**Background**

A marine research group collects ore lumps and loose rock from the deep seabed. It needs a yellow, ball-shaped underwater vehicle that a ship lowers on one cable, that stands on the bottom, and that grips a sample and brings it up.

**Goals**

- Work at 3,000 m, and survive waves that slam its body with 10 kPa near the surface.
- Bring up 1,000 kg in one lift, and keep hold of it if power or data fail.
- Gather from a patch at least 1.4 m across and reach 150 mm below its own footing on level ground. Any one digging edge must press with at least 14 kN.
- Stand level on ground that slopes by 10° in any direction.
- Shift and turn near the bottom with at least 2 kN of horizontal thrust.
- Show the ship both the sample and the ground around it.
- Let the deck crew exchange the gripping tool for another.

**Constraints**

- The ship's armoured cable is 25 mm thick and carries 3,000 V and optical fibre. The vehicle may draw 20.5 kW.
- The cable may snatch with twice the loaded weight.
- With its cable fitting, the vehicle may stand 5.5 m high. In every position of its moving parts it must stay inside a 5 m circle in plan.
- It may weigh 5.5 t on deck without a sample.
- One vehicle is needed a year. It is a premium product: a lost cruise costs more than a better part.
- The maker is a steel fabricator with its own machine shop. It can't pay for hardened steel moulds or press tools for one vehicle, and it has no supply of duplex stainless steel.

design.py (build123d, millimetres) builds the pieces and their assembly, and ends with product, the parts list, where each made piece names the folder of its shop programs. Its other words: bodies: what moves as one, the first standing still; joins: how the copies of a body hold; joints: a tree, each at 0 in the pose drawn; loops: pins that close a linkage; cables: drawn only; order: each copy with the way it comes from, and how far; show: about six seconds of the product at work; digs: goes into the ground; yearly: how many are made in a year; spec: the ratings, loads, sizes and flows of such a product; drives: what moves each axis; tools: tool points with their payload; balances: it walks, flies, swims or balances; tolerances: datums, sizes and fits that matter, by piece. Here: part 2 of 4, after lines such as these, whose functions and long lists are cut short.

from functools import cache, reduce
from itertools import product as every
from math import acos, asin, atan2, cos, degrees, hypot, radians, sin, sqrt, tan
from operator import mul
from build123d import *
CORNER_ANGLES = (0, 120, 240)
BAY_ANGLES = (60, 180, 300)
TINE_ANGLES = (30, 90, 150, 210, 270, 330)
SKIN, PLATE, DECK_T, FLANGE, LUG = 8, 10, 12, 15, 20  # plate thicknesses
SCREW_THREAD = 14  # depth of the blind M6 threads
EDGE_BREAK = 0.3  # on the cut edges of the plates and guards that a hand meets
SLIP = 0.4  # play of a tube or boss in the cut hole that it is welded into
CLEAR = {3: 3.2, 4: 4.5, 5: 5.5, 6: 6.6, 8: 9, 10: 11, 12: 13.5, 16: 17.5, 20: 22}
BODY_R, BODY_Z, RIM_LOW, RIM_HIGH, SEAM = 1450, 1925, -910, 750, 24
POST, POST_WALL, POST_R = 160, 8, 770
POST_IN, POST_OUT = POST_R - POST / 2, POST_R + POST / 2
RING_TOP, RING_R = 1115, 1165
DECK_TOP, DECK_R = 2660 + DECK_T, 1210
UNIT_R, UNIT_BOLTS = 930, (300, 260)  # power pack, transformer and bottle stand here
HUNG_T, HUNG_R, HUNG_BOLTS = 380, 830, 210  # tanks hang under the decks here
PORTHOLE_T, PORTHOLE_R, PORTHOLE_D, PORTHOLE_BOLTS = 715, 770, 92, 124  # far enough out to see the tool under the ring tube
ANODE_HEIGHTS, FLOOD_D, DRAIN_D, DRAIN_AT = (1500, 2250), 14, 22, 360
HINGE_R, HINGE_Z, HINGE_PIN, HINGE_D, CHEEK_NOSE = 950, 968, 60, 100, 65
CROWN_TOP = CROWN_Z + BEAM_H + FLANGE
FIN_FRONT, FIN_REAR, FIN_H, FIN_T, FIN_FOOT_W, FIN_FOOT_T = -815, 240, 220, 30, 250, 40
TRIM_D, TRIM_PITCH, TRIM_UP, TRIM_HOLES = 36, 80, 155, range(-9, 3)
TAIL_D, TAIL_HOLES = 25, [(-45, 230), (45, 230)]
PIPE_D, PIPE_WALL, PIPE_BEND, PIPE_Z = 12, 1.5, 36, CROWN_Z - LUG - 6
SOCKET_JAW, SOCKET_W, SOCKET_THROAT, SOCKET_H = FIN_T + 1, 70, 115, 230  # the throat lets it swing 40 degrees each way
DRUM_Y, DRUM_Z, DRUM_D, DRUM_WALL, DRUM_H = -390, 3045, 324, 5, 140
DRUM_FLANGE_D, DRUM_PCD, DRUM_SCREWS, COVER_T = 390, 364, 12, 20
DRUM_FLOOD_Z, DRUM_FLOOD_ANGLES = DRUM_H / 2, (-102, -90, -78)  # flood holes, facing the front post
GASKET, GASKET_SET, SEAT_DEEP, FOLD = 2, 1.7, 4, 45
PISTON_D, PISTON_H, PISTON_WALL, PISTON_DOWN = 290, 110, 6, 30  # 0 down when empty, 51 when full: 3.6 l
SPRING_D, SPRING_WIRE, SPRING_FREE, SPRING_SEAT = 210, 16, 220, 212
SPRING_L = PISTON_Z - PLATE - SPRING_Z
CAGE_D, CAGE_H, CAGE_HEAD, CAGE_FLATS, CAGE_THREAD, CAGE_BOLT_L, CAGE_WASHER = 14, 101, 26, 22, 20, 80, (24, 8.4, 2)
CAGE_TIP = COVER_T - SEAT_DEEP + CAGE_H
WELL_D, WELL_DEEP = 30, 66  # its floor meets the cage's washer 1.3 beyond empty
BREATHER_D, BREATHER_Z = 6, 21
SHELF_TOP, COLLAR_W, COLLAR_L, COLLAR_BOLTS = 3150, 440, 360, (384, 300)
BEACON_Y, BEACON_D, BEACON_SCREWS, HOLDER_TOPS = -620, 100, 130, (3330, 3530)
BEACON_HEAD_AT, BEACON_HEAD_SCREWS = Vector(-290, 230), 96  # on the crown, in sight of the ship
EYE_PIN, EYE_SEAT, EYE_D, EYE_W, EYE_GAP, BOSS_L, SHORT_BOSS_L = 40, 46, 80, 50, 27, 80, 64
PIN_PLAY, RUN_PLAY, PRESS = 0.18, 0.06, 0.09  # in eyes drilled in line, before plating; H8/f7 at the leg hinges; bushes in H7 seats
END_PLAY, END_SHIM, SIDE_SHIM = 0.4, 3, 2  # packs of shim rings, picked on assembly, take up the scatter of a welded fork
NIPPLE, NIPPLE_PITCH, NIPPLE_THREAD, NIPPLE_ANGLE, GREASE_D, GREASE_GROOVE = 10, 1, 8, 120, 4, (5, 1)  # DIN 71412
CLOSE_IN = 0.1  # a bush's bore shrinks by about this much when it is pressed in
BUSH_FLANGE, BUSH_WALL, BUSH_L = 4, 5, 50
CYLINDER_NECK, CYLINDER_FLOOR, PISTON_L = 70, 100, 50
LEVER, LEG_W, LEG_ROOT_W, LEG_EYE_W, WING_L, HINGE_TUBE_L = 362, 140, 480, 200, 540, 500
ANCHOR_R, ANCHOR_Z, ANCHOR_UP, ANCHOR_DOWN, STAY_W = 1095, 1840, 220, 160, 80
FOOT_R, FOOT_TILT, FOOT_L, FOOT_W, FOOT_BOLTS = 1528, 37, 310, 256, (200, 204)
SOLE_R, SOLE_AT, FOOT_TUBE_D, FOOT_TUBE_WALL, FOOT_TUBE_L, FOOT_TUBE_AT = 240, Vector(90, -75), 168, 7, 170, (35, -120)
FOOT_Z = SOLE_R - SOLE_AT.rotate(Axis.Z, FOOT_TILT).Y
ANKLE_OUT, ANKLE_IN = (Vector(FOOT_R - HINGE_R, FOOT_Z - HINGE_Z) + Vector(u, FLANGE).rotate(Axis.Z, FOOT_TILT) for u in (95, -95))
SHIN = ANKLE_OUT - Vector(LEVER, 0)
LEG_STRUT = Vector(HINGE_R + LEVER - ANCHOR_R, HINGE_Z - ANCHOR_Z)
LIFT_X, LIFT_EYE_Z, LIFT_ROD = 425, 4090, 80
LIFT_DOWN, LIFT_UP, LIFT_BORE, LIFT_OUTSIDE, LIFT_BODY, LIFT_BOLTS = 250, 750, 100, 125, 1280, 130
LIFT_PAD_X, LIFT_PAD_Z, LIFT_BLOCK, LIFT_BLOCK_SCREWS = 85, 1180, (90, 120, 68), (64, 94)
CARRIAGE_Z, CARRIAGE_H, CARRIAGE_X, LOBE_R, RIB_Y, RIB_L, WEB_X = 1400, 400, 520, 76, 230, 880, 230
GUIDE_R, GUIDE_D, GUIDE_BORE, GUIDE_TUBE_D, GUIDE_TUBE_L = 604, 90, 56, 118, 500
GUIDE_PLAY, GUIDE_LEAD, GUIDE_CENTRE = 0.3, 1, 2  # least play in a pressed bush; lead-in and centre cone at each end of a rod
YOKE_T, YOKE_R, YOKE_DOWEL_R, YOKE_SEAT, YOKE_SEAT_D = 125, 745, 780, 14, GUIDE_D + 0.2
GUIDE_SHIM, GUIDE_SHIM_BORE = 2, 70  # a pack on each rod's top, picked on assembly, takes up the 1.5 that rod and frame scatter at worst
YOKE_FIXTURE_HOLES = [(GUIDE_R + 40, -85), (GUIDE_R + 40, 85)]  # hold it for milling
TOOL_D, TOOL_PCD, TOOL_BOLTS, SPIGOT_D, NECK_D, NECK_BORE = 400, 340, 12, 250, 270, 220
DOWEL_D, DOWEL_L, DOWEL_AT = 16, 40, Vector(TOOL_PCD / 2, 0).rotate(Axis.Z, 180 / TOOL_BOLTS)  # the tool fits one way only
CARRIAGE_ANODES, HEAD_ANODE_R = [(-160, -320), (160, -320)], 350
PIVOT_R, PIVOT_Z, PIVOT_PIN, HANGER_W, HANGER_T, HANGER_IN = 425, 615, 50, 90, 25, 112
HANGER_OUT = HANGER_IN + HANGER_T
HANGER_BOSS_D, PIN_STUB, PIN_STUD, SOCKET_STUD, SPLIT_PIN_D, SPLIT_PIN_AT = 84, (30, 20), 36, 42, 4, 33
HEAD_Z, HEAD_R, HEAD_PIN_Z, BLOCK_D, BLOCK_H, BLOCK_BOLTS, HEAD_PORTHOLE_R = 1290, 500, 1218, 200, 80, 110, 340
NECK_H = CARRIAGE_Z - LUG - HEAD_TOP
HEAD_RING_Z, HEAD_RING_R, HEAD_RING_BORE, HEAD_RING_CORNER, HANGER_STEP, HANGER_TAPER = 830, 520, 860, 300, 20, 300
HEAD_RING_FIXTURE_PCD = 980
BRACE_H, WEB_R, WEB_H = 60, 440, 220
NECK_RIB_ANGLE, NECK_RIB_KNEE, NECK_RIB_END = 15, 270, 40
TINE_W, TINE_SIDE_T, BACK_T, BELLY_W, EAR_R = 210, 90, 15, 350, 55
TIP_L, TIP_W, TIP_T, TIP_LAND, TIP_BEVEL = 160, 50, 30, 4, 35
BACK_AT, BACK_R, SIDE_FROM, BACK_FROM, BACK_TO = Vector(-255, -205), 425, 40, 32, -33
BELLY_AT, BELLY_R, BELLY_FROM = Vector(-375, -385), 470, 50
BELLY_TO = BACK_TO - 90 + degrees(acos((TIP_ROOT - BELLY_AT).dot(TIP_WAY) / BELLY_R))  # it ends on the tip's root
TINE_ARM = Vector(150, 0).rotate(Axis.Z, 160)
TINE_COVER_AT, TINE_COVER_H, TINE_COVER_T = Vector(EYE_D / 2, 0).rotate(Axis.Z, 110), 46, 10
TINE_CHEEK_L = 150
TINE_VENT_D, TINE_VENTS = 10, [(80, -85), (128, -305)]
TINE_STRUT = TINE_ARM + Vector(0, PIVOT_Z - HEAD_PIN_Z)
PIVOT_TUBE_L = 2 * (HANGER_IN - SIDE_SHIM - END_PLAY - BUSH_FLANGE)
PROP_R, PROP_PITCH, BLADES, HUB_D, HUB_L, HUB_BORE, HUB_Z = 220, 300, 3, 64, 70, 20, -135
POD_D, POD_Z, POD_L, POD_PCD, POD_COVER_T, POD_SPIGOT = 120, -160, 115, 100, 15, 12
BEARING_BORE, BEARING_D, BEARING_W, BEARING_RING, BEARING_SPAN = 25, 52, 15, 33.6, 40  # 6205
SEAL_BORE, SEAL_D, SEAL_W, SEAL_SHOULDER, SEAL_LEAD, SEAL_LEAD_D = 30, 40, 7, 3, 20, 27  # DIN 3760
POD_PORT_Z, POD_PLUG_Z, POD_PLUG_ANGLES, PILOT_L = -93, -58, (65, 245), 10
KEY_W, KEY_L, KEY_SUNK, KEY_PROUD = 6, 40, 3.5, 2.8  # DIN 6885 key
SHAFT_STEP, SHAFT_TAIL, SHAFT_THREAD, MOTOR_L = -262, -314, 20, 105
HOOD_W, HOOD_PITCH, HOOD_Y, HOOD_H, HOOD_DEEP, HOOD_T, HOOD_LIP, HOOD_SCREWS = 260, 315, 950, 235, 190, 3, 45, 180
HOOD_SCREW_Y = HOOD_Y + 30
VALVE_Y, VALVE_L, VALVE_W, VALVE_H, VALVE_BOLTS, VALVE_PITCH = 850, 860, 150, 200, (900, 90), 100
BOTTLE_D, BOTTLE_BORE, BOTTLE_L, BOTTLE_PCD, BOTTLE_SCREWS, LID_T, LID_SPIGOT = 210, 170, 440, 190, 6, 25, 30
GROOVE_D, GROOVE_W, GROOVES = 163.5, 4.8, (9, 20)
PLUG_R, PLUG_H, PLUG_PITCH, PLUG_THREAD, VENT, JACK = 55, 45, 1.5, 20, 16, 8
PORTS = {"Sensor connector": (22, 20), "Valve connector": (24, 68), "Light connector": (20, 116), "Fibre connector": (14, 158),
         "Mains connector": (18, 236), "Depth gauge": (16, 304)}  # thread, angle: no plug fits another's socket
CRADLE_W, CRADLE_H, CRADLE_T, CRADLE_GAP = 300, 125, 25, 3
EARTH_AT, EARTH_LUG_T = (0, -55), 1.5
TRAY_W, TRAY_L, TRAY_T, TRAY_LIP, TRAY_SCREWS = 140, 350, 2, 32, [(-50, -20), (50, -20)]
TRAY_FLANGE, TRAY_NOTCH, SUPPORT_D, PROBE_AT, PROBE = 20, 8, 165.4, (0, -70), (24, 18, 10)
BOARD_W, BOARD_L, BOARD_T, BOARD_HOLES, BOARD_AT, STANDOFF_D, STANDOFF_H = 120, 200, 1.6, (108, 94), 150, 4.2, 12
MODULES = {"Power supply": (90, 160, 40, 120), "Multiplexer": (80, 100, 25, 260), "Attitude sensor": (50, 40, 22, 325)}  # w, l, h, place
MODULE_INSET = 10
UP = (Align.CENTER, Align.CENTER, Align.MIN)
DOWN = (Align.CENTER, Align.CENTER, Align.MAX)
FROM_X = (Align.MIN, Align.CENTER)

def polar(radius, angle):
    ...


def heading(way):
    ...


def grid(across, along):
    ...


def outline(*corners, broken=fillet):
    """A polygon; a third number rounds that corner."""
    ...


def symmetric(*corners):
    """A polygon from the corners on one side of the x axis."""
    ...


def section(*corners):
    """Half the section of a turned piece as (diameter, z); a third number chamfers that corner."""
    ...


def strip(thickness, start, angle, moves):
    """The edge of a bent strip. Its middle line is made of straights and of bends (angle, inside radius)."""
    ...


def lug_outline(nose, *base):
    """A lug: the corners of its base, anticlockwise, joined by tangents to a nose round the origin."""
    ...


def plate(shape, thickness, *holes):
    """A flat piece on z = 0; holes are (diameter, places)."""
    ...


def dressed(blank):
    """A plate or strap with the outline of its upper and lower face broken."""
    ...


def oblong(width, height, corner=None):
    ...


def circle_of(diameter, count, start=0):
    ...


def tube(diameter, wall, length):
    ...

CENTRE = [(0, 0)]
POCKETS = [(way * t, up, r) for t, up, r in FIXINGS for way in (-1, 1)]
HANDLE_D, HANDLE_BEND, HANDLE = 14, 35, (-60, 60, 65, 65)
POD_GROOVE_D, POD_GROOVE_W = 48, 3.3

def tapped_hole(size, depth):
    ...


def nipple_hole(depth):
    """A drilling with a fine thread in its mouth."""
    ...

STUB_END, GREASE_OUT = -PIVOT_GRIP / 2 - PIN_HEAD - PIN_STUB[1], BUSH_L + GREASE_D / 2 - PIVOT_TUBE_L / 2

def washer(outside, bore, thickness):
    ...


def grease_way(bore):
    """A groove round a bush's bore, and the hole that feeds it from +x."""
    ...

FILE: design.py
def make_eye_bush():
    seat, end = EYE_SEAT + PRESS, EYE_W / 2
    with BuildPart() as part:
        revolve(section((EYE_PIN + CLOSE_IN, end, 0.5), (seat, end, 1), (seat, -end, 1), (EYE_PIN + CLOSE_IN, -end, 0.5)), Axis.Z)
        add(grease_way(EYE_PIN + CLOSE_IN), mode=Mode.SUBTRACT)
    return part.part


def bush_tube(outside, size, length, nipples=(), drains=()):
    """A tube about its middle, with a seat for a bush in each end; the seats are bored after welding. Its holes look toward +x."""
    seat, end, floor = size + 2 * BUSH_WALL, length / 2, length / 2 - BUSH_L - 2
    half = [(outside, end, 1), (seat, end, 1), (seat, floor), (size + 6, floor)]
    with BuildPart() as part:
        revolve(section(*half, *[(d, -z, *rest) for d, z, *rest in reversed(half)]), Axis.Z)
        for z in nipples:
            with Locations(Plane.YZ.offset(outside / 2) * Pos(0, z)):
                add(nipple_hole(outside / 2), mode=Mode.SUBTRACT)
        for z in drains:
            with Locations(Plane.YZ.offset(outside / 2) * Pos(0, z)):
                Hole(FLOOD_D / 2, outside / 2)
    return part.part


HINGE_NIPPLES = [way * (HINGE_TUBE_L - BUSH_L) / 2 for way in (1, -1)]


def make_hinge_tube():
    return bush_tube(HINGE_D, HINGE_PIN, HINGE_TUBE_L, HINGE_NIPPLES, drains=[0])


def make_pivot_tube():
    return bush_tube(EYE_D, PIVOT_PIN, PIVOT_TUBE_L)


def make_guide_tube():  # the room between its bushes is filled with grease
    return bush_tube(GUIDE_TUBE_D, GUIDE_D, GUIDE_TUBE_L, [0])


def boss(length):
    with BuildPart() as part:
        revolve(section((EYE_PIN, 0, 1), (EYE_D, 0, 1), (EYE_D, length, 1), (EYE_PIN, length, 1)), Axis.Z)
    return part.part


def make_eye_boss():
    return boss(BOSS_L)


def make_short_boss():
    return boss(SHORT_BOSS_L)


# ---------------------------------------------------------------- legs and feet
def make_leg_side():
    shape = outline((0, 0), (LEVER, 0), ANKLE_OUT, ANKLE_IN)
    return plate(shape, SKIN, (HINGE_D, CENTRE), (EYE_D, [(LEVER, 0)]))


def make_leg_top():
    end = LEVER - EYE_D / 2
    return dressed(plate(symmetric((HINGE_D / 2, LEG_ROOT_W / 2), (end, LEG_EYE_W / 2), (end, EYE_GAP + 2), (end - 25, EYE_GAP + 2, 5)), SKIN))


def make_leg_face():
    start, end = EYE_D / 2, SHIN.length - SKIN * tan(radians(FOOT_TILT - 90 - heading(SHIN)))
    return dressed(plate(symmetric((105, EYE_GAP + 2, 5), (start, EYE_GAP + 2), (start, LEG_EYE_W / 2), (115, LEG_W / 2, 80), (end, LEG_W / 2)), SKIN))


def make_leg_back():
    return dressed(plate(symmetric((HINGE_D / 2, LEG_ROOT_W / 2), (WING_L, LEG_W / 2, 80), (ANKLE_IN.length, LEG_W / 2)), SKIN))


def make_leg_gusset():
    return plate(outline((0, 0), (200, 0), ANKLE_IN.normalized() * 280), SKIN, (HINGE_D, CENTRE))


def make_leg_rib():
    return plate(outline((20, SKIN), (270, SKIN), (270, 2 * SKIN), (20, 70, 10)), SKIN, (HINGE_D, CENTRE))


def make_foot_flange():  # the middle hole drains the leg
    return dressed(plate(oblong(FOOT_L, FOOT_W), FLANGE, (CLEAR[16], grid(*FOOT_BOLTS)), (30, CENTRE)))


TOE_IN = FOOT_L / 2 - PLATE
TOE_ANGLE = degrees(asin((TOE_IN - SOLE_AT.X) / SOLE_R))


def make_toe_plate():
    return plate(symmetric((FLANGE, FOOT_W / 2), (SOLE_R * cos(radians(TOE_ANGLE)) - SOLE_AT.Y + 2, FOOT_W / 2)), PLATE)


def sole_path():
    heel = 180 - degrees(asin((-FLANGE - SOLE_AT.Y) / SOLE_R))
    return PLATE, SOLE_AT + polar(SOLE_R - PLATE / 2, heel), heel + 90, [(270 + TOE_ANGLE - heel, SOLE_R - PLATE)]


def make_sole():
    with BuildPart() as part:
        extrude(strip(*sole_path()), amount=FOOT_W / 2, both=True)
    return part.part


def make_foot_web():
    with BuildPart() as part:
        with BuildSketch():
            with Locations(SOLE_AT):
                Circle(SOLE_R - PLATE)
            with Locations((TOE_IN, -FLANGE)):
                Rectangle(2 * SOLE_R, 2 * SOLE_R, align=Align.MAX, mode=Mode.INTERSECT)
            with Locations(FOOT_TUBE_AT):
                Circle((FOOT_TUBE_D + SLIP) / 2, mode=Mode.SUBTRACT)
            with Locations(SOLE_AT + polar(SOLE_R - 30, -90 - FOOT_TILT)):  # drain
                Circle(6, mode=Mode.SUBTRACT)
        extrude(amount=SKIN)
    return part.part


def make_foot_tube():
    return tube(FOOT_TUBE_D, FOOT_TUBE_WALL, FOOT_TUBE_L)


# ---------------------------------------------------------------- tool lift
GUIDES = [polar(GUIDE_R, a - 90) for a in CORNER_ANGLES]
GUIDE_Z = RING_TOP + LUG - YOKE_SEAT
GUIDE_L = DECK_TOP + YOKE_SEAT - GUIDE_SHIM - END_PLAY - GUIDE_Z


def make_guide_rod():  # one tine biting alone, 27 kN at digging depth, bends the three with 135 MPa
    """Ground from end to end, and straight within 0.1 over its length. The cones in its bore take the centres."""
    with BuildPart() as part:
        revolve(section((GUIDE_BORE, 0, GUIDE_CENTRE), (GUIDE_D, 0, GUIDE_LEAD), (GUIDE_D, GUIDE_L, GUIDE_LEAD), (GUIDE_BORE, GUIDE_L, GUIDE_CENTRE)), Axis.Z)
    return part.part


def make_guide_yoke():
    """A rod's end stands in its seat, and floods through it. Two dowels pass its 17 kN into the frame with 75 MPa of shear."""
    gap, nose, half, end = POST / 2 + 12, GUIDE_D / 2 + 17, YOKE_T + 25, YOKE_DOWEL_R + 25
    shape = symmetric((GUIDE_R - nose, nose - 15, 30), (POST_IN, half, 20), (end, half, 10), (end, gap), (POST_IN - 12, gap, 10))
    blank = plate(shape, LUG, (GUIDE_BORE, [(GUIDE_R, 0)]), (CLEAR[6], YOKE_FIXTURE_HOLES),
                  *[(d, [(r, -YOKE_T), (r, YOKE_T)]) for d, r in ((CLEAR[12], YOKE_R), (DOWEL_D, YOKE_DOWEL_R))])
    with BuildPart() as part:
        add(blank)
        with Locations((GUIDE_R, 0, LUG)):
            Cylinder(YOKE_SEAT_D / 2, YOKE_SEAT, align=DOWN, mode=Mode.SUBTRACT)
        chamfer(part.edges(Select.LAST).filter_by(GeomType.CIRCLE).sort_by(Axis.Z)[-1], 1)
    return part.part


def carriage_outline(flank, rear=()):
    """A triangle on the three guides; flank and rear are the corners that its right half has between them."""
    ear = GUIDES[1] + Vector(LOBE_R, LOBE_R)
    half = [(LOBE_R / 2, -GUIDE_R - LOBE_R, LOBE_R - PLATE), *flank, (ear.X, RIB_Y + 20, 40), (ear.X, ear.Y, LOBE_R), *rear]
    with BuildSketch() as sketch:
        add(outline(*half, *[(-x, *rest) for x, *rest in reversed(half)]))
        with Locations(*GUIDES):
            Circle((GUIDE_TUBE_D + SLIP) / 2, mode=Mode.SUBTRACT)
    return sketch.sketch


def make_carriage_floor():
    feet = [(way * LIFT_X + x, y) for way in (-1, 1) for x, y in grid(LIFT_BOLTS, LIFT_BOLTS)]
    with BuildSketch() as shape:
        add(carriage_outline([(RIB_L / 2 + 20, -RIB_Y - 20, 40), (CARRIAGE_X, -100, 40), (CARRIAGE_X, 130, 40)],
                             [(RIB_L / 2 + 20, GUIDES[1].Y + LOBE_R, 40), (WEB_X + 40, RIB_Y + 30, 40)]))
        add(outline((-300, -RIB_Y - 50, 25), (0, 70 - GUIDE_R, 120), (300, -RIB_Y - 50, 25)), mode=Mode.SUBTRACT)
    return plate(shape.sketch, LUG, (SPIGOT_D, CENTRE), (CLEAR[20], circle_of(TOOL_PCD, TOOL_BOLTS)), (12, feet), (DOWEL_D + 0.5, [DOWEL_AT]))


def make_carriage_top():  # the lift's feet pass its sides, and a socket reaches the tool's bolts through its middle
    side = LIFT_X - 100
    return plate(carriage_outline([(side, -RIB_Y - 20, 100), (side, 95, 60)]), SKIN, (TOOL_D, CENTRE), (140, [(0, -410)]), (8, CARRIAGE_ANODES))


def make_carriage_rib():
    top = (CARRIAGE_H - LUG) / 2
    half = [(RIB_L / 2, -top), (RIB_L / 2, 30 - top), (WEB_X + 30, top)]
    return plate(outline(*half, *[(-x, y) for x, y in reversed(half)]), SKIN, (220, CENTRE))


def make_carriage_web():  # with the ribs, two close a box round the tool's flange, which takes a bite from any side
    return plate(oblong(2 * RIB_Y, CARRIAGE_H - LUG), SKIN, (220, CENTRE))


# ---------------------------------------------------------------- grapple
def make_tool_flange():
    with BuildSketch() as shape:
        Circle(TOOL_D / 2)
    return plate(shape.sketch, LUG, (SPIGOT_D, CENTRE), (20, circle_of(TOOL_PCD, TOOL_BOLTS)), (DOWEL_D, [DOWEL_AT]))


def make_neck():  # its spigot centres the tool in the carriage
    with BuildPart() as part:
        revolve(section((NECK_BORE, 0, 1), (NECK_D, 0, 3), (NECK_D, NECK_H, 1), (SPIGOT_D - SLIP, NECK_H),
                        (SPIGOT_D - SLIP, NECK_H + 36, 1), (NECK_BORE, NECK_H + 36, 1)), Axis.Z)
    return part.part


def make_neck_rib():  # two lead from the neck to each pair of hangers
    end = (PIVOT_R - LUG / 2 - FLANGE / 2 * sin(radians(NECK_RIB_ANGLE))) / cos(radians(NECK_RIB_ANGLE))
    return plate(outline((NECK_D / 2, 0, SKIN), (end, 0, SKIN), (end, NECK_RIB_END), (NECK_RIB_KNEE, NECK_H), (NECK_D / 2, NECK_H, SKIN), broken=chamfer), FLANGE)


HEAD_ANODES = circle_of(2 * HEAD_ANODE_R, 3, -90)
HEAD_PORTHOLES = [Rot(0, 0, angle) * Pos(0, HEAD_PORTHOLE_R) * Rot(0, 0, 90) for angle in CORNER_ANGLES]


def make_head_plate():
    drains = circle_of(620, len(TINE_ANGLES))
    with BuildSketch() as shape:
        Circle(HEAD_R)
        with Locations(*HEAD_PORTHOLES):
            Circle(PORTHOLE_D / 2, mode=Mode.SUBTRACT)
            with GridLocations(PORTHOLE_BOLTS, 0, 2, 1):
                Circle(4, mode=Mode.SUBTRACT)
    return plate(shape.sketch, FLANGE, (100, CENTRE), (12, grid(BLOCK_BOLTS, BLOCK_BOLTS)), (8, HEAD_ANODES), (100, drains))


def make_hanger():
    """A stalled tine pushes a pair outward with 52 kN, 215 below the ring: 190 MPa. The ring is welded against the step."""
    top, step, edge = HEAD_Z - PIVOT_Z, HEAD_RING_Z + LUG - PIVOT_Z, HANGER_W / 2
    with BuildSketch() as shape:
        add(lug_outline(edge, (edge, top), (-edge, top)))
        add(outline((edge, step), (edge + HANGER_STEP, step), (edge, step + HANGER_TAPER)))
    return plate(shape.sketch, HANGER_T, (PIVOT_PIN, CENTRE), (EYE_PIN, [(0, HEAD_PIN_Z - PIVOT_Z)]))


HEAD_RING_FIXTURE_HOLES = circle_of(HEAD_RING_FIXTURE_PCD, 3, 30)  # in its wide corners: they hold it while its edges are broken


def make_head_ring():  # a hoop round all twelve hangers, just above the tines' swing: it keeps the pivots from spreading
    with BuildSketch() as shape:
        RegularPolygon(HEAD_RING_R, len(TINE_ANGLES), major_radius=False)
        fillet(shape.vertices(), HEAD_RING_CORNER)
        Circle(HEAD_RING_BORE / 2, mode=Mode.SUBTRACT)
        with PolarLocations(PIVOT_R, len(TINE_ANGLES)), GridLocations(0, HANGER_IN + HANGER_OUT, 1, 2):
            Rectangle(HANGER_W + SLIP, HANGER_T + SLIP, mode=Mode.SUBTRACT)
    return dressed(plate(shape.sketch, LUG, (CLEAR[6], HEAD_RING_FIXTURE_HOLES)))


def make_hanger_boss():
    return washer(HANGER_BOSS_D, PIVOT_PIN, PLATE)


def make_head_lug():
    top = HEAD_Z - HEAD_PIN_Z
    return plate(lug_outline(HANGER_W / 2, (60, top), (-60, top)), LUG, (EYE_PIN, CENTRE))


def make_head_rib():  # bridges a pair of hangers above the lugs
    return plate(symmetric((0, HANGER_OUT), (70, HANGER_OUT, 20)), LUG)


def make_hanger_brace():
    return plate(symmetric((0, HANGER_IN), (BRACE_H, HANGER_IN)), PLATE)


def make_hanger_web():  # stands on the ring, and ties the hangers of two tines together
    half = (WEB_R * sin(radians(30)) - HANGER_OUT) / cos(radians(30))
    return plate(symmetric((0, half), (WEB_H, half)), SKIN)


def make_tine_side():
    """Two close the tine's box, which floods and drains through their small holes."""
    back = [BACK_AT + polar(BACK_R, a) for a in (SIDE_FROM, 0, BACK_TO + 3)]
    belly = [BELLY_AT + polar(BELLY_R + PLATE, a) for a in (BELLY_TO + 2.5, 25, BELLY_FROM)]
    with BuildPart() as part:
        with BuildSketch():
            with BuildLine():
                ThreePointArc(*back)
                Line(back[2], belly[0])
                ThreePointArc(*belly)
                Polyline(belly[2], BELLY_AT + polar(BELLY_R, BELLY_FROM), TINE_ARM + polar(EAR_R, 255), TINE_ARM + polar(EAR_R, 80), back[0])
            make_face()
            with Locations(TINE_ARM):
                Circle(EAR_R)
            with Locations((0, 0), TINE_ARM):
                Circle((EYE_D + SLIP) / 2, mode=Mode.SUBTRACT)
            with Locations(*TINE_VENTS):
                Circle(TINE_VENT_D / 2, mode=Mode.SUBTRACT)
        extrude(amount=PLATE)
    return part.part


def make_tine_cheek():
    """Two short sides inside the box, cut back for the cover; they carry the bosses next to the rod's eye"""
    blank, back_top = make_tine_side(), BACK_AT + polar(BACK_R, BACK_FROM)
    with BuildPart() as part:
        add(blank)
        with Locations((TINE_COVER_AT.X - TINE_COVER_T, back_top.Y)):
            Box(TINE_W, TINE_W, PLATE, align=Align.MIN, mode=Mode.SUBTRACT)
        split(bisect_by=Plane.XZ.offset(TINE_CHEEK_L), keep=Keep.BOTTOM)
    return part.part


def make_tine_cover():  # stands on the pivot tube, and keeps stones from the rod's eye
    return plate(symmetric((0, TINE_SIDE_T - PLATE), (TINE_COVER_H, TINE_SIDE_T - PLATE)), TINE_COVER_T)


def back_path():
    return BACK_T, BACK_AT + polar(BACK_R + BACK_T / 2, BACK_FROM), BACK_FROM - 90, [(BACK_TO - BACK_FROM, BACK_R)]


def make_tine_back():
    with BuildPart() as part:
        extrude(strip(*back_path()), amount=TINE_W / 2, both=True)
    return dressed(part.part)


def tip_blank():
    return plate(symmetric((0, TINE_W / 2), (PLATE, TINE_W / 2), (TIP_L, TIP_W / 2)), TIP_T)


def make_tine_tip():
    """Back and belly are both butt-welded to its root, which a stalled cylinder bends with 160 MPa."""
    blank = tip_blank()
    with BuildPart() as part:
        add(blank)
        split(bisect_by=Plane((TIP_L, 0, TIP_LAND), z_dir=(sin(radians(TIP_BEVEL)), 0, cos(radians(TIP_BEVEL)))), keep=Keep.BOTTOM)
    return part.part

def belly_path():
    return PLATE, BELLY_AT + polar(BELLY_R + PLATE / 2, BELLY_FROM), BELLY_FROM - 90, [(BELLY_TO - BELLY_FROM, BELLY_R)]


def belly_edge():
    """One edge of the leaf-shaped blank."""
    length = radians(BELLY_FROM - BELLY_TO) * (BELLY_R + PLATE / 2)
    return Edge.make_three_point_arc((0, TINE_W / 2), (length / 2, BELLY_W / 2), (length, TINE_W / 2))


def make_tine_belly():
    with BuildPart() as part:
        for point in (belly_edge() @ (k / 12) for k in range(13)):
            angle = BELLY_FROM - degrees(point.X / (BELLY_R + PLATE / 2))
            with BuildSketch(Plane(BELLY_AT + polar(BELLY_R + PLATE / 2, angle), x_dir=polar(1, angle), z_dir=polar(1, angle - 90))):
                Rectangle(PLATE, 2 * point.Y)
        loft()
        chamfer(part.edges().filter_by(lambda edge: edge.length > 2 * PLATE), EDGE_BREAK)
    return part.part


# ---------------------------------------------------------------- compensator drum, beacon holders, hoods
def make_drum():
    """Its sea side floods through holes between the piston's rim and the diaphragm's fold."""
    blank = tube(DRUM_D, DRUM_WALL, DRUM_H)
    with BuildPart() as part:
        add(blank)
        with Locations(*[Rot(0, 0, angle) * Pos(DRUM_D / 2, 0, DRUM_FLOOD_Z) * Rot(0, 90, 0) for angle in DRUM_FLOOD_ANGLES]):
            Hole(FLOOD_D / 2, 2 * DRUM_WALL)
    return part.part


def drum_ring(thickness, bore, hole):
    with BuildSketch() as shape:
        Circle(DRUM_FLANGE_D / 2)
    return plate(shape.sketch, thickness, (bore, CENTRE), (hole, circle_of(DRUM_PCD, DRUM_SCREWS)))


DRUM_BORE = 314


def make_drum_flange():
    return drum_ring(PLATE, DRUM_BORE, 6)


def make_drum_gasket():
    return drum_ring(GASKET, DRUM_BORE, CLEAR[6])


def make_drum_cover():
    """Tapped M16 x 1.5: above for the oil, below for the spring post. The recess seats the spring below, and gathers the air above."""
    blank = drum_ring(COVER_T, 16, CLEAR[6])
    with BuildPart() as part:
        add(blank)
        Cylinder(SPRING_SEAT / 2, SEAT_DEEP, align=UP, mode=Mode.SUBTRACT)
    return part.part


def make_drum_piston():
    """A cup, mouth down: the diaphragm rolls on its skirt, its rim runs in the drum and stops on the lower cover"""
    rim, inside, spigot = DRUM_BORE - 3, PISTON_D - 2 * PISTON_WALL, SPRING_D - 2 * SPRING_WIRE - 2
    rib = Plane.XZ.offset(-PISTON_WALL / 2) * plate(outline((0, -PLATE), (spigot / 2 - 3, -PLATE), (spigot / 2 - 3, -2 * PLATE), (0, -WELL_DEEP)), PISTON_WALL)
    with BuildPart() as part:
        revolve(section((0, 0), (PISTON_D, 0), (PISTON_D, 2 * PLATE - PISTON_H), (rim, SKIN - PISTON_H), (rim, -PISTON_H, 1), (inside, -PISTON_H), (inside, -PLATE),
                        (spigot, -PLATE), (spigot, -2 * PLATE, 2), (spigot - 2 * PISTON_WALL, -2 * PLATE), (spigot - 2 * PISTON_WALL, -PLATE), (0, -PLATE)), Axis.Z)
        fillet(part.edges().filter_by(GeomType.CIRCLE).sort_by(Axis.Z)[-1], PISTON_WALL)
        Cylinder(WELL_D / 2 + PISTON_WALL, WELL_DEEP + PLATE, align=DOWN)
        with PolarLocations(0, 6):
            add(rib)
        CounterBoreHole(CAGE_D / 2 + 0.5, WELL_D / 2, WELL_DEEP)
    return part.part


def spring_post_blank():
    thread_end = CAGE_TIP - CAGE_H
    with BuildPart() as part:
        revolve(section((0, -NIPPLE_H), (16, -NIPPLE_H, 1), (16, -PLATE), (CAGE_HEAD, -PLATE, 1), (CAGE_HEAD, 0), (CAGE_D, 0), (CAGE_D, 4), (16, 4),
                        (16, thread_end - 1), (CAGE_D, thread_end), (CAGE_D, CAGE_TIP, 1), (0, CAGE_TIP)), Axis.Z)
    return part.part


def make_spring_post():
    """Screwed into the lower cover from outside; the drum drains through it. The long bolt in its tip draws the piston down on the free
    spring and keeps it caged, so that cover, spring and piston go in and come out as one, and throw nothing"""
    blank = spring_post_blank()
    with BuildPart() as part:
        add(blank)
        Box(CAGE_FLATS, 2 * CAGE_HEAD, 4 * CAGE_H, mode=Mode.INTERSECT)
        with Locations(Pos(0, 0, -NIPPLE_H) * Rot(180, 0, 0)):
            CounterBoreHole(4, CLEAR[8] / 2, NIPPLE_H + CAGE_TIP - CAGE_THREAD)
        with Locations(Plane.YZ * Pos(0, BREATHER_Z)):
            Hole(BREATHER_D / 2)
    return part.part


def make_drum_spring():  # 26 N/mm: keeps the pods' oil 0.24 to 0.42 bar above the sea, with 365 MPa at the piston's stop
    return tube(SPRING_D, SPRING_WIRE, SPRING_L)


def make_drum_collar():
    return dressed(plate(oblong(COLLAR_W, COLLAR_L, 10), PLATE, (DRUM_D + SLIP, CENTRE), (CLEAR[12], grid(*COLLAR_BOLTS))))


def make_drum_shelf():
    root = -POST_IN - DRUM_Y
    half = [(60, root), (COLLAR_W / 2, -COLLAR_L / 2, 20), (COLLAR_W / 2, COLLAR_L / 2, 10)]
    with BuildSketch() as shape:
        add(outline(*half, *[(-x, *rest) for x, *rest in reversed(half)]))
        with Locations((0, COLLAR_L / 2)):
            SlotCenterToCenter(COLLAR_L, DRUM_D + 12, rotation=90, mode=Mode.SUBTRACT)
    return dressed(plate(shape.sketch, LUG, (CLEAR[12], grid(*COLLAR_BOLTS))))


def make_beacon_holder():
    with BuildSketch() as shape:
        add(outline((-60, -POST_IN - BEACON_Y), (60, -POST_IN - BEACON_Y), (80, -20), (80, 50, 10), (-80, 50, 10), (-80, -20)))
        with Locations((0, BEACON_D / 2)):
            SlotCenterToCenter(BEACON_D, BEACON_D + 1, rotation=90, mode=Mode.SUBTRACT)
    return plate(shape.sketch, PLATE, (8, [(-BEACON_SCREWS / 2, 0), (BEACON_SCREWS / 2, 0)]))


def hood_path():
    """From the screwed lip up the rear wall and forward over the valves; x = 0 is the wall's outer face."""
    bend = 2 * HOOD_T
    moves = [HOOD_LIP - bend, (90, bend), HOOD_H - 2 * (bend + HOOD_T), (-90, bend), HOOD_DEEP - 2 * (bend + HOOD_T), (-90, bend), 30]
    return HOOD_T, (-HOOD_LIP, HOOD_T / 2), 0, moves


def make_valve_hood():
    with BuildPart() as part:
        extrude(strip(*hood_path()), amount=HOOD_W / 2, both=True)
        with Locations(*[(HOOD_Y - HOOD_SCREW_Y, 0, way * HOOD_SCREWS / 2) for way in (-1, 1)]):
            Cylinder(CLEAR[8] / 2, 4 * HOOD_T, rotation=(90, 0, 0), mode=Mode.SUBTRACT)
    return part.part


# ---------------------------------------------------------------- electronics bottle
PLUGS = [polar(PLUG_R, angle) for _, angle in PORTS.values()]
JACKS, VENT_AT = circle_of(BOTTLE_PCD, 3, 90), polar(PLUG_R, 90)


def make_bottle():
    end = BOTTLE_L / 2
    half = [(BOTTLE_D, end, 1), (BOTTLE_BORE + 2, end), (BOTTLE_BORE, end - 3), (BOTTLE_BORE, end - LID_SPIGOT - 5), (BOTTLE_BORE - 4, end - LID_SPIGOT - 7)]
    with BuildPart() as part:
        revolve(section(*half, *[(d, -z, *rest) for d, z, *rest in reversed(half)]), Axis.Z)
        with Locations(Pos(0, 0, end), Pos(0, 0, -end) * Rot(180, 0, 0)), Locations(*circle_of(BOTTLE_PCD, BOTTLE_SCREWS)):
            add(tapped_hole(6, SCREW_THREAD), mode=Mode.SUBTRACT)
    return part.part


def lid():
    """Three M8 screws in the jacking threads push it out against its O-rings."""
    spigot = BOTTLE_BORE - 0.1
    grooves = [(d, -z + way * GROOVE_W / 2) for z in GROOVES for d, way in ((spigot, 1), (GROOVE_D, 1), (GROOVE_D, -1), (spigot, -1))]
    with BuildPart() as part:
        revolve(section((0, 0), (spigot, 0, 1), *grooves, (spigot, -LID_SPIGOT), (BOTTLE_D, -LID_SPIGOT, 0.5),
                        (BOTTLE_D, -LID_SPIGOT - LID_T, 1), (0, -LID_SPIGOT - LID_T)), Axis.Z)
        with Locations(*circle_of(BOTTLE_PCD, BOTTLE_SCREWS)):
            Hole(CLEAR[6] / 2)
        with Locations(*JACKS):
            Hole(JACK / 2)
    return part.part


def lid_port(size):
    with BuildPart() as part:
        with Locations((0, 0, -LID_SPIGOT - LID_T)):
            Cylinder((size - PLUG_PITCH) / 2, LID_SPIGOT + LID_T, align=UP)
            Cylinder(size / 2, PLUG_THREAD, align=UP)
    return part.part


def make_blind_cap():
    blank, port = lid(), lid_port(VENT)
    with BuildPart() as part:
        add(blank)
        with Locations(VENT_AT):
            add(port, mode=Mode.SUBTRACT)
    return part.part


def make_connector_cap():
    blank, ports = lid(), [lid_port(size) for size, _ in PORTS.values()]
    with BuildPart() as part:
        add(blank)
        for at, port in zip(PLUGS, ports):
            with Locations(at):
                add(port, mode=Mode.SUBTRACT)
        with Locations(*TRAY_SCREWS, EARTH_AT):
            add(tapped_hole(6, SCREW_THREAD), mode=Mode.SUBTRACT)
    return part.part


def make_cradle():
    """A slit collar; the outer of its two bolts draws it shut round the bottle."""
    with BuildPart() as part:
        with BuildSketch():
            RectangleRounded(CRADLE_W, 2 * CRADLE_H, 5)
            Circle((BOTTLE_D + 0.2) / 2, mode=Mode.SUBTRACT)
            Rectangle(CRADLE_W, CRADLE_GAP, align=FROM_X, mode=Mode.SUBTRACT)
        extrude(amount=CRADLE_T)
        with Locations(*[(way * UNIT_BOLTS[1] / 2, 0, CRADLE_T / 2) for way in (-1, 1)]):
            Cylinder(CLEAR[12] / 2, 2 * CRADLE_H, rotation=(90, 0, 0), mode=Mode.SUBTRACT)
    return part.part


def channel_path(width, depth):
    """The tray's section either way: its top on y = 0 about x = 0, both ends folded down."""
    bend = 2 * TRAY_T
    return TRAY_T, ((width - TRAY_T) / 2, -depth), 90, [depth - bend, (90, TRAY_T), width - 2 * bend, (90, TRAY_T), depth - bend]


BOARD_SCREWS = [(way * BOARD_HOLES[0] / 2, k * BOARD_HOLES[1]) for way, k in every((-1, 0, 1), repeat=2) if way or k]
STANDOFFS = [(BOARD_AT + along, across) for across, along in BOARD_SCREWS]
MODULE_SCREWS = [(at, way * (width / 2 - MODULE_INSET)) for width, _, _, at in MODULES.values() for way in (-1, 1)]


def make_tray():
    """A pan, screwed to the connector cap at one end and to its support at the other."""
    with BuildPart() as part:
        extrude(Pos(TRAY_L / 2, 0) * strip(*channel_path(TRAY_L, TRAY_LIP)), amount=TRAY_W / 2 - TRAY_NOTCH, both=True)
        extrude(Pos(TRAY_L / 2, 0) * Rot(0, 90, 0) * strip(*channel_path(TRAY_W, TRAY_FLANGE)), amount=TRAY_L / 2 - TRAY_NOTCH, both=True)
        for diameter, places in ((STANDOFF_D, STANDOFFS), (CLEAR[4], MODULE_SCREWS)):
            with Locations(*[(along, 0, across) for along, across in places]):
                Cylinder(diameter / 2, 4 * TRAY_T, rotation=(90, 0, 0), mode=Mode.SUBTRACT)
        with Locations(*[(end, y, x) for x, y in TRAY_SCREWS for end in (0, TRAY_L)]):
            Cylinder(CLEAR[6] / 2, 4 * TRAY_T, rotation=(0, 90, 0), mode=Mode.SUBTRACT)
    return part.part


def make_tray_support():  # slides in the bottle's bore
    with BuildSketch() as shape:
        Circle(SUPPORT_D / 2)
    return plate(shape.sketch, PLATE, (60, [(0, 25)]), (CLEAR[6], TRAY_SCREWS), (4, [PROBE_AT]))


def make_controller_board():
    return plate(oblong(BOARD_W, BOARD_L), BOARD_T, (CLEAR[3], BOARD_SCREWS))


# ---------------------------------------------------------------- standard parts
HEXAGON = {6: (10, 4), 8: (13, 5.3), 10: (16, 6.4), 12: (18, 7.5), 16: (24, 10), 20: (30, 12.5)}  # across flats, head height
NUT_H = {6: 5.2, 12: 10.8, 16: 14.8, 20: 18}
LOCK_NUT_H = {6: 7, 20: 24}
WASHER = {6: (12, 6.4, 1.6), 12: (24, 13, 2.5), 16: (30, 17, 3), 20: (37, 21, 3)}  # outside, bore, thickness
SHELL_WASHER = (45, 17, 6)  # thick enough to bridge the shell's wide hole
SOCKET_HEAD = {3: (5.5, 2.5), 4: (7, 3), 6: (10, 5), 8: (13, 6)}  # head, key


def hexagon(flats, height):
    with BuildPart() as part:
        with BuildSketch():
            RegularPolygon(flats / 2, 6, major_radius=False)
        extrude(amount=height)
    return part.part


def make_bolt(size, length):
    head = hexagon(*HEXAGON[size])
    with BuildPart() as part:
        add(head)
        Cylinder(size / 2, length, align=DOWN)
    return part.part


def make_screw(size, length):
    head, key = SOCKET_HEAD[size]
    with BuildPart() as part:
        Cylinder(head / 2, size, align=UP)
        Cylinder(size / 2, length, align=DOWN)
        with BuildSketch(Plane.XY.offset(size)):
            RegularPolygon(key / 2, 6, major_radius=False)
        extrude(amount=-0.55 * size, mode=Mode.SUBTRACT)
    return part.part


COMB_SCREW_L = 45


def make_comb_screw():  # its flange spreads the load on the plastic
    head = hexagon(HEXAGON[8][0], 8.1)
    with BuildPart() as part:
        add(head)
        Cylinder(9, 2, align=UP)
        Cylinder(4, COMB_SCREW_L, align=DOWN)
    return part.part


def make_nut(size, locking=False):
    blank = hexagon(HEXAGON[size][0], NUT_H[size])
    with BuildPart() as part:
        add(blank)
        if locking:
            revolve(section((0, 0), (0.94 * HEXAGON[size][0], 0), (0.94 * HEXAGON[size][0], LOCK_NUT_H[size], size / 10), (0, LOCK_NUT_H[size])), Axis.Z)
        Hole(size / 2)
    return part.part


def make_dowel(length):
    with BuildPart() as part:
        Cylinder(DOWEL_D / 2, length, align=UP)
        chamfer(part.edges().filter_by(GeomType.CIRCLE), DOWEL_D / 10)
    return part.part


def make_split_pin():  # about the middle of its stud, its legs bent apart
    with BuildPart() as part:
        Cylinder(SPLIT_PIN_D / 2, 24)
        with BuildSketch(Plane.XZ):
            with Locations((0, 14.5)):
                Circle(3.7)
                Circle(1.7, mode=Mode.SUBTRACT)
            with Locations((0, -12)):
                SlotOverall(20, SPLIT_PIN_D / 2)
        extrude(amount=1.8, both=True)
    return part.part


NIPPLE_STUD = 6


def make_grease_nipple():
    collar = hexagon(11, 4)
    with BuildPart() as part:
        revolve(section((0, -NIPPLE_STUD), (NIPPLE, -NIPPLE_STUD), (NIPPLE, 4), (4.5, 7.5), (6.5, 9.5), (3.5, 12), (0, 12)), Axis.Z)
        add(collar)
    return part.part


def make_pod_plug():
    head = hexagon(7, 6.5)
    with BuildPart() as part:
        add(head)
        with Locations((0, 0, -NIPPLE_STUD)):
            Cylinder(NIPPLE / 2, NIPPLE_THREAD, align=UP)
    return part.part


def make_dome_nut():
    blank = hexagon(24, 12.8)
    with BuildPart() as part:
        Cylinder(11.4, 32, align=UP)
        fillet(part.edges().sort_by(Axis.Z)[-1], 11)
        add(blank)
        Cylinder(8, 19.2, align=UP, mode=Mode.SUBTRACT)
    return part.part


def make_o_ring(bore, cord):
    with BuildPart() as part:
        Torus((bore + cord) / 2, cord / 2)
    return part.part


def make_key():
    with BuildPart() as part:
        with BuildSketch(Plane.YZ):
            SlotOverall(KEY_L, KEY_W, rotation=90)
        extrude(amount=KEY_W)
    return part.part


def make_shaft_seal():
    with BuildPart() as part:
        revolve(section((SEAL_D, 0), (SEAL_D, SEAL_W), (SEAL_BORE + 3, SEAL_W), (SEAL_BORE, 3), (SEAL_BORE, 2), (SEAL_BORE + 3, 1),
                        (SEAL_BORE + 4, 5), (SEAL_D - 4, 5), (SEAL_D - 4, 0)), Axis.Z)
    return part.part


# ---------------------------------------------------------------- bought units
def cylinder_eye():
    """An eye on the z axis with its neck toward +x, and its grease nipple."""
    nipple = make_grease_nipple()
    with BuildPart() as part:
        with BuildSketch():
            add(lug_outline(EYE_D / 2, (CYLINDER_NECK + 2, -22), (CYLINDER_NECK + 2, 22)))
            Circle(EYE_SEAT / 2, mode=Mode.SUBTRACT)
        extrude(amount=EYE_W / 2, both=True)
        with Locations(Rot(0, 0, NIPPLE_ANGLE) * Plane.YZ.offset(EYE_D / 2 - 1).location):
            add(nipple)
            Cylinder(GREASE_D / 2, EYE_D / 2, align=DOWN, mode=Mode.SUBTRACT)
    return part.part


VALVE_BLOCK = (90, 40, 76)  # counterbalance valves on each barrel, both ports toward the anchor
VALVE_BLOCK_AT = 150


def make_barrel(bore, rod, outside, shut, stroke, body):
    eye = cylinder_eye()
    gland = CYLINDER_FLOOR + PISTON_L + stroke
    profile = [(0, CYLINDER_NECK), (outside, CYLINDER_NECK, 6), (outside, body, 4), (rod + 0.1, body), (rod + 0.1, gland), (bore, gland), (bore, CYLINDER_FLOOR), (0, CYLINDER_FLOOR)]
    with BuildPart() as part:
        revolve(Rot(0, 90, 0) * section(*profile), Axis.X)
        add(eye)
        with Locations((VALVE_BLOCK_AT, 5 - outside / 2, 0)):
            Box(*VALVE_BLOCK, align=(Align.MIN, Align.MAX, Align.CENTER))
    return part.part


def make_piston_rod(bore, rod, outside, shut, stroke, body):
    """From its eye toward +x."""
    eye = cylinder_eye()
    end, collar = shut - CYLINDER_FLOOR, shut - body - 10
    profile = [(0, CYLINDER_NECK), (EYE_W + 3, CYLINDER_NECK), (EYE_W + 3, collar, 2), (rod, collar), (rod, end - PISTON_L), (bore - 0.1, end - PISTON_L), (bore - 0.1, end), (0, end)]
    with BuildPart() as part:
        revolve(Rot(0, 90, 0) * section(*profile), Axis.X)
        add(eye)
    return part.part


LIFT_FLOOR, LIFT_PISTON, LIFT_BALL = 100, 80, [(110, 0), (110, 55, 6), (56, 55), (56, 68)]
LIFT_PAD = Plane.YZ.offset(LIFT_PAD_X).location * Pos(0, LIFT_PAD_Z)


def make_lift_barrel():
    """It stands in a ball seat on its foot, so that the carriage's tilt doesn't bend it; the ball is left undrawn"""
    gland = LIFT_FLOOR + LIFT_UP + LIFT_PISTON + LIFT_DOWN
    foot = plate(oblong(LIFT_BOLTS + 36, LIFT_BOLTS + 36, 15), LUG, (CLEAR[12], grid(LIFT_BOLTS, LIFT_BOLTS)))
    with BuildPart() as part:
        revolve(section((0, 0), *LIFT_BALL, (LIFT_OUTSIDE, LIFT_BALL[-1][1], 4), (LIFT_OUTSIDE, LIFT_BODY, 4), (LIFT_ROD + 0.1, LIFT_BODY), (LIFT_ROD + 0.1, gland),
                        (LIFT_BORE, gland), (LIFT_BORE, LIFT_FLOOR), (0, LIFT_FLOOR)), Axis.Z)
        add(foot)
        with Locations(LIFT_PAD):
            Box(*LIFT_BLOCK[:2], 30, align=DOWN)
            with GridLocations(*LIFT_BLOCK_SCREWS, 2, 2):
                Cylinder(4, STUD_L, align=DOWN, mode=Mode.SUBTRACT)
    return part.part


def make_lift_block():
    """Each barrel has its own, screwed onto its ports: no hose carries the hanging load, which either cylinder holds alone with 80 bar"""
    return plate(oblong(*LIFT_BLOCK[:2], 4), LIFT_BLOCK[2], (CLEAR[8], grid(*LIFT_BLOCK_SCREWS)))


def make_lift_rod():
    eye = cylinder_eye()
    end = LIFT_EYE_Z - CARRIAGE_Z - LUG - LIFT_FLOOR - LIFT_UP
    profile = [(0, CYLINDER_NECK), (EYE_W, CYLINDER_NECK), (EYE_W, 90), (LIFT_ROD, 90, 3), (LIFT_ROD, end - LIFT_PISTON), (LIFT_BORE - 0.1, end - LIFT_PISTON), (LIFT_BORE - 0.1, end), (0, end)]
    with BuildPart() as part:
        revolve(Rot(0, 90, 0) * section(*profile), Axis.X)
        add(eye)
    return part.part


def make_thruster_motor():
    """From its flange toward -z. Its own shaft seal parts the working oil from the pod's."""
    pilot, near, far = BEARING_D - 0.05, (PILOT_L - POD_GROOVE_W) / 2, (PILOT_L + POD_GROOVE_W) / 2
    with BuildPart() as part:
        revolve(section((34.1, PILOT_L), (pilot, PILOT_L, 0.5), (pilot, far), (POD_GROOVE_D, far), (POD_GROOVE_D, near), (pilot, near),
                        (pilot, 0), (POD_D, 0), (POD_D, -POD_COVER_T, 2), (84, -POD_COVER_T),
                        (84, -MOTOR_L, 6), (0, -MOTOR_L), (0, -60), (60.2, -60), (60.2, -30), (34.1, -30)), Axis.Z)
        with Locations(*circle_of(POD_PCD, 4, 45)):
            Hole(CLEAR[6] / 2)
    return part.part


def make_motor_shaft():  # hollow, with a DIN 6885 keyway for the propeller shaft's tail
    floor = SHAFT_TAIL - POD_Z + POD_L - 3
    with BuildPart() as part:
        revolve(section((0, -59.9), (60, -59.9), (60, -30.1), (34, -30.1), (34, PILOT_L), (HUB_BORE, PILOT_L, 1), (HUB_BORE, floor), (0, floor)), Axis.Z)
        with Locations((0, 0, floor)):
            Box(HUB_BORE / 2 + KEY_PROUD, KEY_W, PILOT_L - floor, align=(Align.MIN, Align.CENTER, Align.MIN), mode=Mode.SUBTRACT)
    return part.part


def unit_foot():
    return plate(oblong(UNIT_BOLTS[0] + 60, UNIT_BOLTS[1] + 60, 30), LUG, (CLEAR[12], grid(*UNIT_BOLTS)))


PACK_D, PACK_H, PUMP_TOP, TRANSFORMER_D, TRANSFORMER_H = 320, 680, 1020, 340, 800


def make_power_pack():
    foot = unit_foot()
    with BuildPart() as part:
        add(foot)
        revolve(section((0, LUG), (PACK_D, LUG), (PACK_D, PACK_H, 15), (220, PACK_H), (180, PACK_H + 110), (0, PACK_H + 110)), Axis.Z)
        with BuildSketch(Plane.XY.offset(PUMP_TOP)):
            RectangleRounded(170, 190, 25)
        extrude(amount=PACK_H + 110 - PUMP_TOP)
    return part.part


def make_transformer():
    foot = unit_foot()
    with BuildPart() as part:
        add(foot)
        revolve(section((0, LUG), (TRANSFORMER_D, LUG), (TRANSFORMER_D, TRANSFORMER_H - 40), (TRANSFORMER_D + 20, TRANSFORMER_H - 40),
                        (TRANSFORMER_D + 20, TRANSFORMER_H, 5), (0, TRANSFORMER_H)), Axis.Z)
    return part.part


TANKS = {"Reservoir": (240, 900), "Filter": (130, 420), "Compensator": (180, 500), "Junction box": (240, 400)}  # diameter, length


def make_tank(name):
    """A unit that hangs by its flange under the deck"""
    diameter, length = TANKS[name]
    with BuildPart() as part:
        with BuildSketch():
            RectangleRounded(HUNG_BOLTS + 40, HUNG_BOLTS + 40, 20)
            with GridLocations(HUNG_BOLTS, HUNG_BOLTS, 2, 2):
                Circle(CLEAR[10] / 2, mode=Mode.SUBTRACT)
        extrude(amount=-FLANGE)
        revolve(section((0, -FLANGE), (diameter, -FLANGE), (diameter, -length, 10), (0, -length)), Axis.Z)
    return part.part


def make_valve_pack():
    foot = plate(oblong(VALVE_BOLTS[0] + 40, VALVE_W), LUG, (CLEAR[10], grid(*VALVE_BOLTS)))
    with BuildPart() as part:
        add(foot)
        Box(VALVE_L, VALVE_W, 120, align=UP)
        with GridLocations(VALVE_PITCH, 0, 8, 1):
            Box(VALVE_PITCH - 20, VALVE_W - 20, VALVE_H, align=UP)
    return part.part


def make_grapple_block():
    with BuildPart() as part:
        with BuildSketch():
            RegularPolygon(BLOCK_D / 2, 6, major_radius=False, rotation=30)
            with GridLocations(BLOCK_BOLTS, BLOCK_BOLTS, 2, 2):
                Circle(CLEAR[12] / 2, mode=Mode.SUBTRACT)
        extrude(amount=-BLOCK_H)
        with Locations((0, 0, -BLOCK_H)):
            Cylinder(8, PLUG_THREAD, align=UP, mode=Mode.SUBTRACT)
    return part.part


SENSOR_HUB_D, SENSOR_HUB_H = 80, 55


def make_sensor_hub():  # gathers the tines' six stroke transducers into one cable
    return make_fitting(16, SENSOR_HUB_D, SENSOR_HUB_H)


INSTRUMENT_TOP = 55


def make_instrument(nose, length):
    """A lamp, camera or altimeter that looks down through a porthole"""
    with BuildPart() as part:
        revolve(section((0, INSTRUMENT_TOP), (70, INSTRUMENT_TOP, 4), (70, PLATE), (PORTHOLE_BOLTS + 22, PLATE), (PORTHOLE_BOLTS + 22, 0), (PORTHOLE_D - 2, 0),
                        (PORTHOLE_D - 2, -30), (nose, -40), (nose, -length, 2), (nose - 16, -length), (nose - 20, 4 - length), (0, 4 - length)), Axis.Z)
        with GridLocations(PORTHOLE_BOLTS, 0, 2, 1):
            Hole(CLEAR[8] / 2)
    return part.part


def make_beacon():
    with BuildPart() as part:
        revolve(section((0, -300), (BEACON_D, -300, 4), (BEACON_D, 50, 4), (60, 50), (60, 90, 12), (0, 90)), Axis.Z)
        with BuildSketch():
            RectangleRounded(BEACON_SCREWS + 30, BEACON_D + 16, 15)
            with GridLocations(BEACON_SCREWS, 0, 2, 1):
                Circle(CLEAR[8] / 2, mode=Mode.SUBTRACT)
        extrude(amount=40)
    return part.part


def make_beacon_head():
    with BuildPart() as part:
        revolve(section((0, 0), (BEACON_HEAD_SCREWS + 24, 0), (BEACON_HEAD_SCREWS + 24, PLATE), (60, PLATE), (60, 100, 12), (0, 100)), Axis.Z)
        with Locations(*circle_of(BEACON_HEAD_SCREWS, 2)):
            Hole(CLEAR[8] / 2)
    return part.part


def make_anode():
    with BuildPart() as part:
        revolve(section((CLEAR[8], 0), (125, 0), (110, 32, 4), (36, 32), (32, 15), (CLEAR[8], 15)), Axis.Z)
    return part.part


def make_cable_socket():  # the thin liners of its eyes are left undrawn
    with BuildPart() as part:
        with BuildSketch(Plane.YZ):
            add(lug_outline(45, (33, SOCKET_THROAT + 20), (-33, SOCKET_THROAT + 20)))
            Circle(TRIM_D / 2, mode=Mode.SUBTRACT)
        extrude(amount=SOCKET_W / 2, both=True)
        Box(SOCKET_JAW, 100, 2 * SOCKET_THROAT, mode=Mode.SUBTRACT)
        revolve(section((0, SOCKET_THROAT + 20), (64, SOCKET_THROAT + 20), (36, SOCKET_H), (0, SOCKET_H)), Axis.Z)
    return part.part


def make_grommet():
    with BuildPart() as part:
        revolve(section((16, 4, 1), (34, 4, 1), (34, 0), (TAIL_D + 0.5, 0), (TAIL_D + 0.5, -LUG, 1), (16, -LUG)), Axis.Z)
    return part.part


GLAND_H = 60


def make_tail_gland():  # grips a tail where it leaves the crown
    return make_fitting(TAIL_D, TAIL_D, GLAND_H, bore=16)


COUPLING_L, COUPLING_GRIP = 70, 15


def make_hose_coupling():
    """Grips a pipe's end at z = 0 with a cutting ring; the hose leaves downward."""
    nut = hexagon(22, COUPLING_GRIP)
    with BuildPart() as part:
        add(nut)
        Cylinder(10, COUPLING_L, align=DOWN)
        Cylinder(PIPE_D / 2, COUPLING_GRIP, align=UP, mode=Mode.SUBTRACT)
        Hole(PIPE_D / 2 - PIPE_WALL)
    return part.part


STUD_L, NIPPLE_H, TEE_OUTLETS = 16, 25, (17, 29)


def make_fitting(size, body, height, bore=0, stud=STUD_L):
    """A connector, gauge, valve or hose nipple on a stud with a fine thread."""
    collar = hexagon(size + 8, 10)
    with BuildPart() as part:
        add(collar)
        Cylinder(body / 2, height, align=UP)
        Cylinder(size / 2, stud, align=DOWN)
        if bore:
            Hole(bore / 2)
    return part.part


def make_connector(name):  # with its plug
    return make_fitting(PORTS[name][0], PORTS[name][0] + 6, PLUG_H)


def make_drum_tee():  # an outlet for each pod; drum and hoses are bled at its top once the pods are full
    body = make_fitting(16, 20, 40)
    with BuildPart() as part:
        add(body)
        with Locations(*[Pos(0, 0, z) * Rot(-90, 0, 0) for z in TEE_OUTLETS]):
            Cylinder(4, NIPPLE_H, align=UP)
            Cylinder(2, NIPPLE_H, align=UP, mode=Mode.SUBTRACT)
        with Locations((0, 0, TEE_OUTLETS[1] + 5)):
            Cylinder(4, 60, align=DOWN, mode=Mode.SUBTRACT)
    return part.part


def make_diaphragm():
    """From the drum's upper flange down its wall, through a rolling fold, and up the piston's skirt; the oil lies above it"""
    rim = drum_ring(GASKET, DRUM_BORE - 2 * GASKET, CLEAR[6])
    roll = (DRUM_BORE - PISTON_D) / 4 - GASKET
    with BuildPart() as part:
        revolve(Plane.XZ * strip(GASKET, ((DRUM_BORE - GASKET) / 2, 0), -90, [FOLD, (-180, roll), FOLD - PISTON_DOWN]), Axis.Z)
        add(rim)
        with Locations((0, 0, -PISTON_DOWN)):
            Cylinder(PISTON_D / 2 + GASKET, GASKET, align=UP)
    return part.part


def make_leak_probe():
    return plate(oblong(*PROBE[:2], 3), PROBE[2], (CLEAR[4], CENTRE))


def make_module(name):
    width, length, height, _ = MODULES[name]
    with BuildPart() as part:
        Box(width, length, height, align=UP)
        with GridLocations(width - 2 * MODULE_INSET, 0, 2, 1):
            Cylinder(2, 10, align=UP, mode=Mode.SUBTRACT)
    return part.part


# ---------------------------------------------------------------- places
WAYS = (-1, 1)
FLIP = Rot(180, 0, 0)


def frame_at(origin, x_dir, z_dir):
    return Plane(origin, x_dir=x_dir, z_dir=z_dir).location


def upright(r, z, tilt=0):
    """In the upright plane of a sector: x outward, y up, z across; tilted upward by an angle."""
    return frame_at((0, -r, z), (0, -1, 0), (-1, 0, 0)) * Rot(0, 0, tilt)


def pair(inner, thickness):
    """Two plates, their inner faces that far to each side of an upright plane."""
    return [Pos(0, 0, inner), Pos(0, 0, -inner - thickness)]


def ends(distance):
    """Two turned pieces that point away from an upright plane."""
    return [Pos(0, 0, distance), FLIP * Pos(0, 0, distance)]


def across(start, angle, right=False):
    """A plate square to an upright plane, along a line in it, lying to the line's left or right."""
    return Pos(Vector(start)) * Rot(0, 0, angle) * Rot(90 if right else -90, 0, 0)


def spots(places, z=0):
    return [Pos(*tuple(p)[:2], z) for p in places]


def places(*levels):
    """Every combination of the given places, the first being the outermost."""
    return [reduce(mul, chain) for chain in every(*[level if isinstance(level, list) else [level] for level in levels])]


def copies(piece, *levels):
    return [place * piece for place in places(*levels)]


CORNERS, BAYS, SIXTHS = ([Rot(0, 0, a) for a in angles] for angles in (CORNER_ANGLES, BAY_ANGLES, TINE_ANGLES))
SHELL_AT = frame_at((0, 0, BODY_Z), (1, 0, 0), (0, -1, 0))
FIXING_AT = places(CORNERS + BAYS, SHELL_AT, [Pos(p) * Rot(0, 0, 180 if p[1] > 0 else 0) for p in POCKETS])
HINGES = places(CORNERS, upright(HINGE_R, HINGE_Z))
LEG_EYES = places(HINGES, Pos(LEVER, 0))
ANCHORS = places(CORNERS, upright(ANCHOR_R, ANCHOR_Z))
FEET = places(CORNERS, upright(FOOT_R, FOOT_Z, FOOT_TILT))
KNEES = places(CORNERS, upright(POST_OUT, DECK_TOP))

PIVOTS = places(SIXTHS, upright(PIVOT_R, PIVOT_Z))
TINE_EYES = places(PIVOTS, Pos(TINE_ARM))
HEAD_EYES = places(SIXTHS, upright(PIVOT_R, HEAD_PIN_Z))
LIFT_EYES = [Rot(0, 0, a) * Pos(-LIFT_X, 0) * upright(0, LIFT_EYE_Z) for a in (0, 180)]
LIFT_FEET = [Rot(0, 0, a) * Pos(-LIFT_X, 0, CARRIAGE_Z + LUG) for a in (0, 180)]
LIFT_PADS = places(LIFT_FEET, LIFT_PAD)
LEG_BARRELS, LEG_RODS = places(ANCHORS, Rot(0, 0, heading(LEG_STRUT))), places(LEG_EYES, Rot(0, 0, heading(-LEG_STRUT)), FLIP)
TINE_BARRELS, TINE_RODS = places(HEAD_EYES, Rot(0, 0, heading(TINE_STRUT))), places(TINE_EYES, Rot(0, 0, heading(-TINE_STRUT)))
LIFT_RODS = places(LIFT_EYES, Rot(0, 0, -90))
HINGE_TUBES = places(HINGES, Rot(0, 0, -100))  # nipples and drain look down
GUIDE_TUBES = places(CORNERS, Pos(0, -GUIDE_R, CARRIAGE_Z + GUIDE_TUBE_L / 2))
CARRIAGE_MIDDLE = Pos(0, 0, CARRIAGE_Z + (CARRIAGE_H + LUG) / 2)
NIPPLES = [*places(HINGE_TUBES, [Plane.YZ.offset(HINGE_D / 2).location * Pos(0, z) for z in HINGE_NIPPLES]),
           *places(PIVOTS, Pos(0, 0, STUB_END), FLIP), *places(GUIDE_TUBES, Plane.YZ.offset(GUIDE_TUBE_D / 2).location)]
HOSE_EYE = Rot(0, 0, -24) * Pos(0, 360, CARRIAGE_Z + CARRIAGE_H + SKIN + HANDLE[2])  # the grapple's hoses are lashed to a fourth handle
SOCKET_Z = CROWN_TOP + FIN_FOOT_T + TRIM_UP
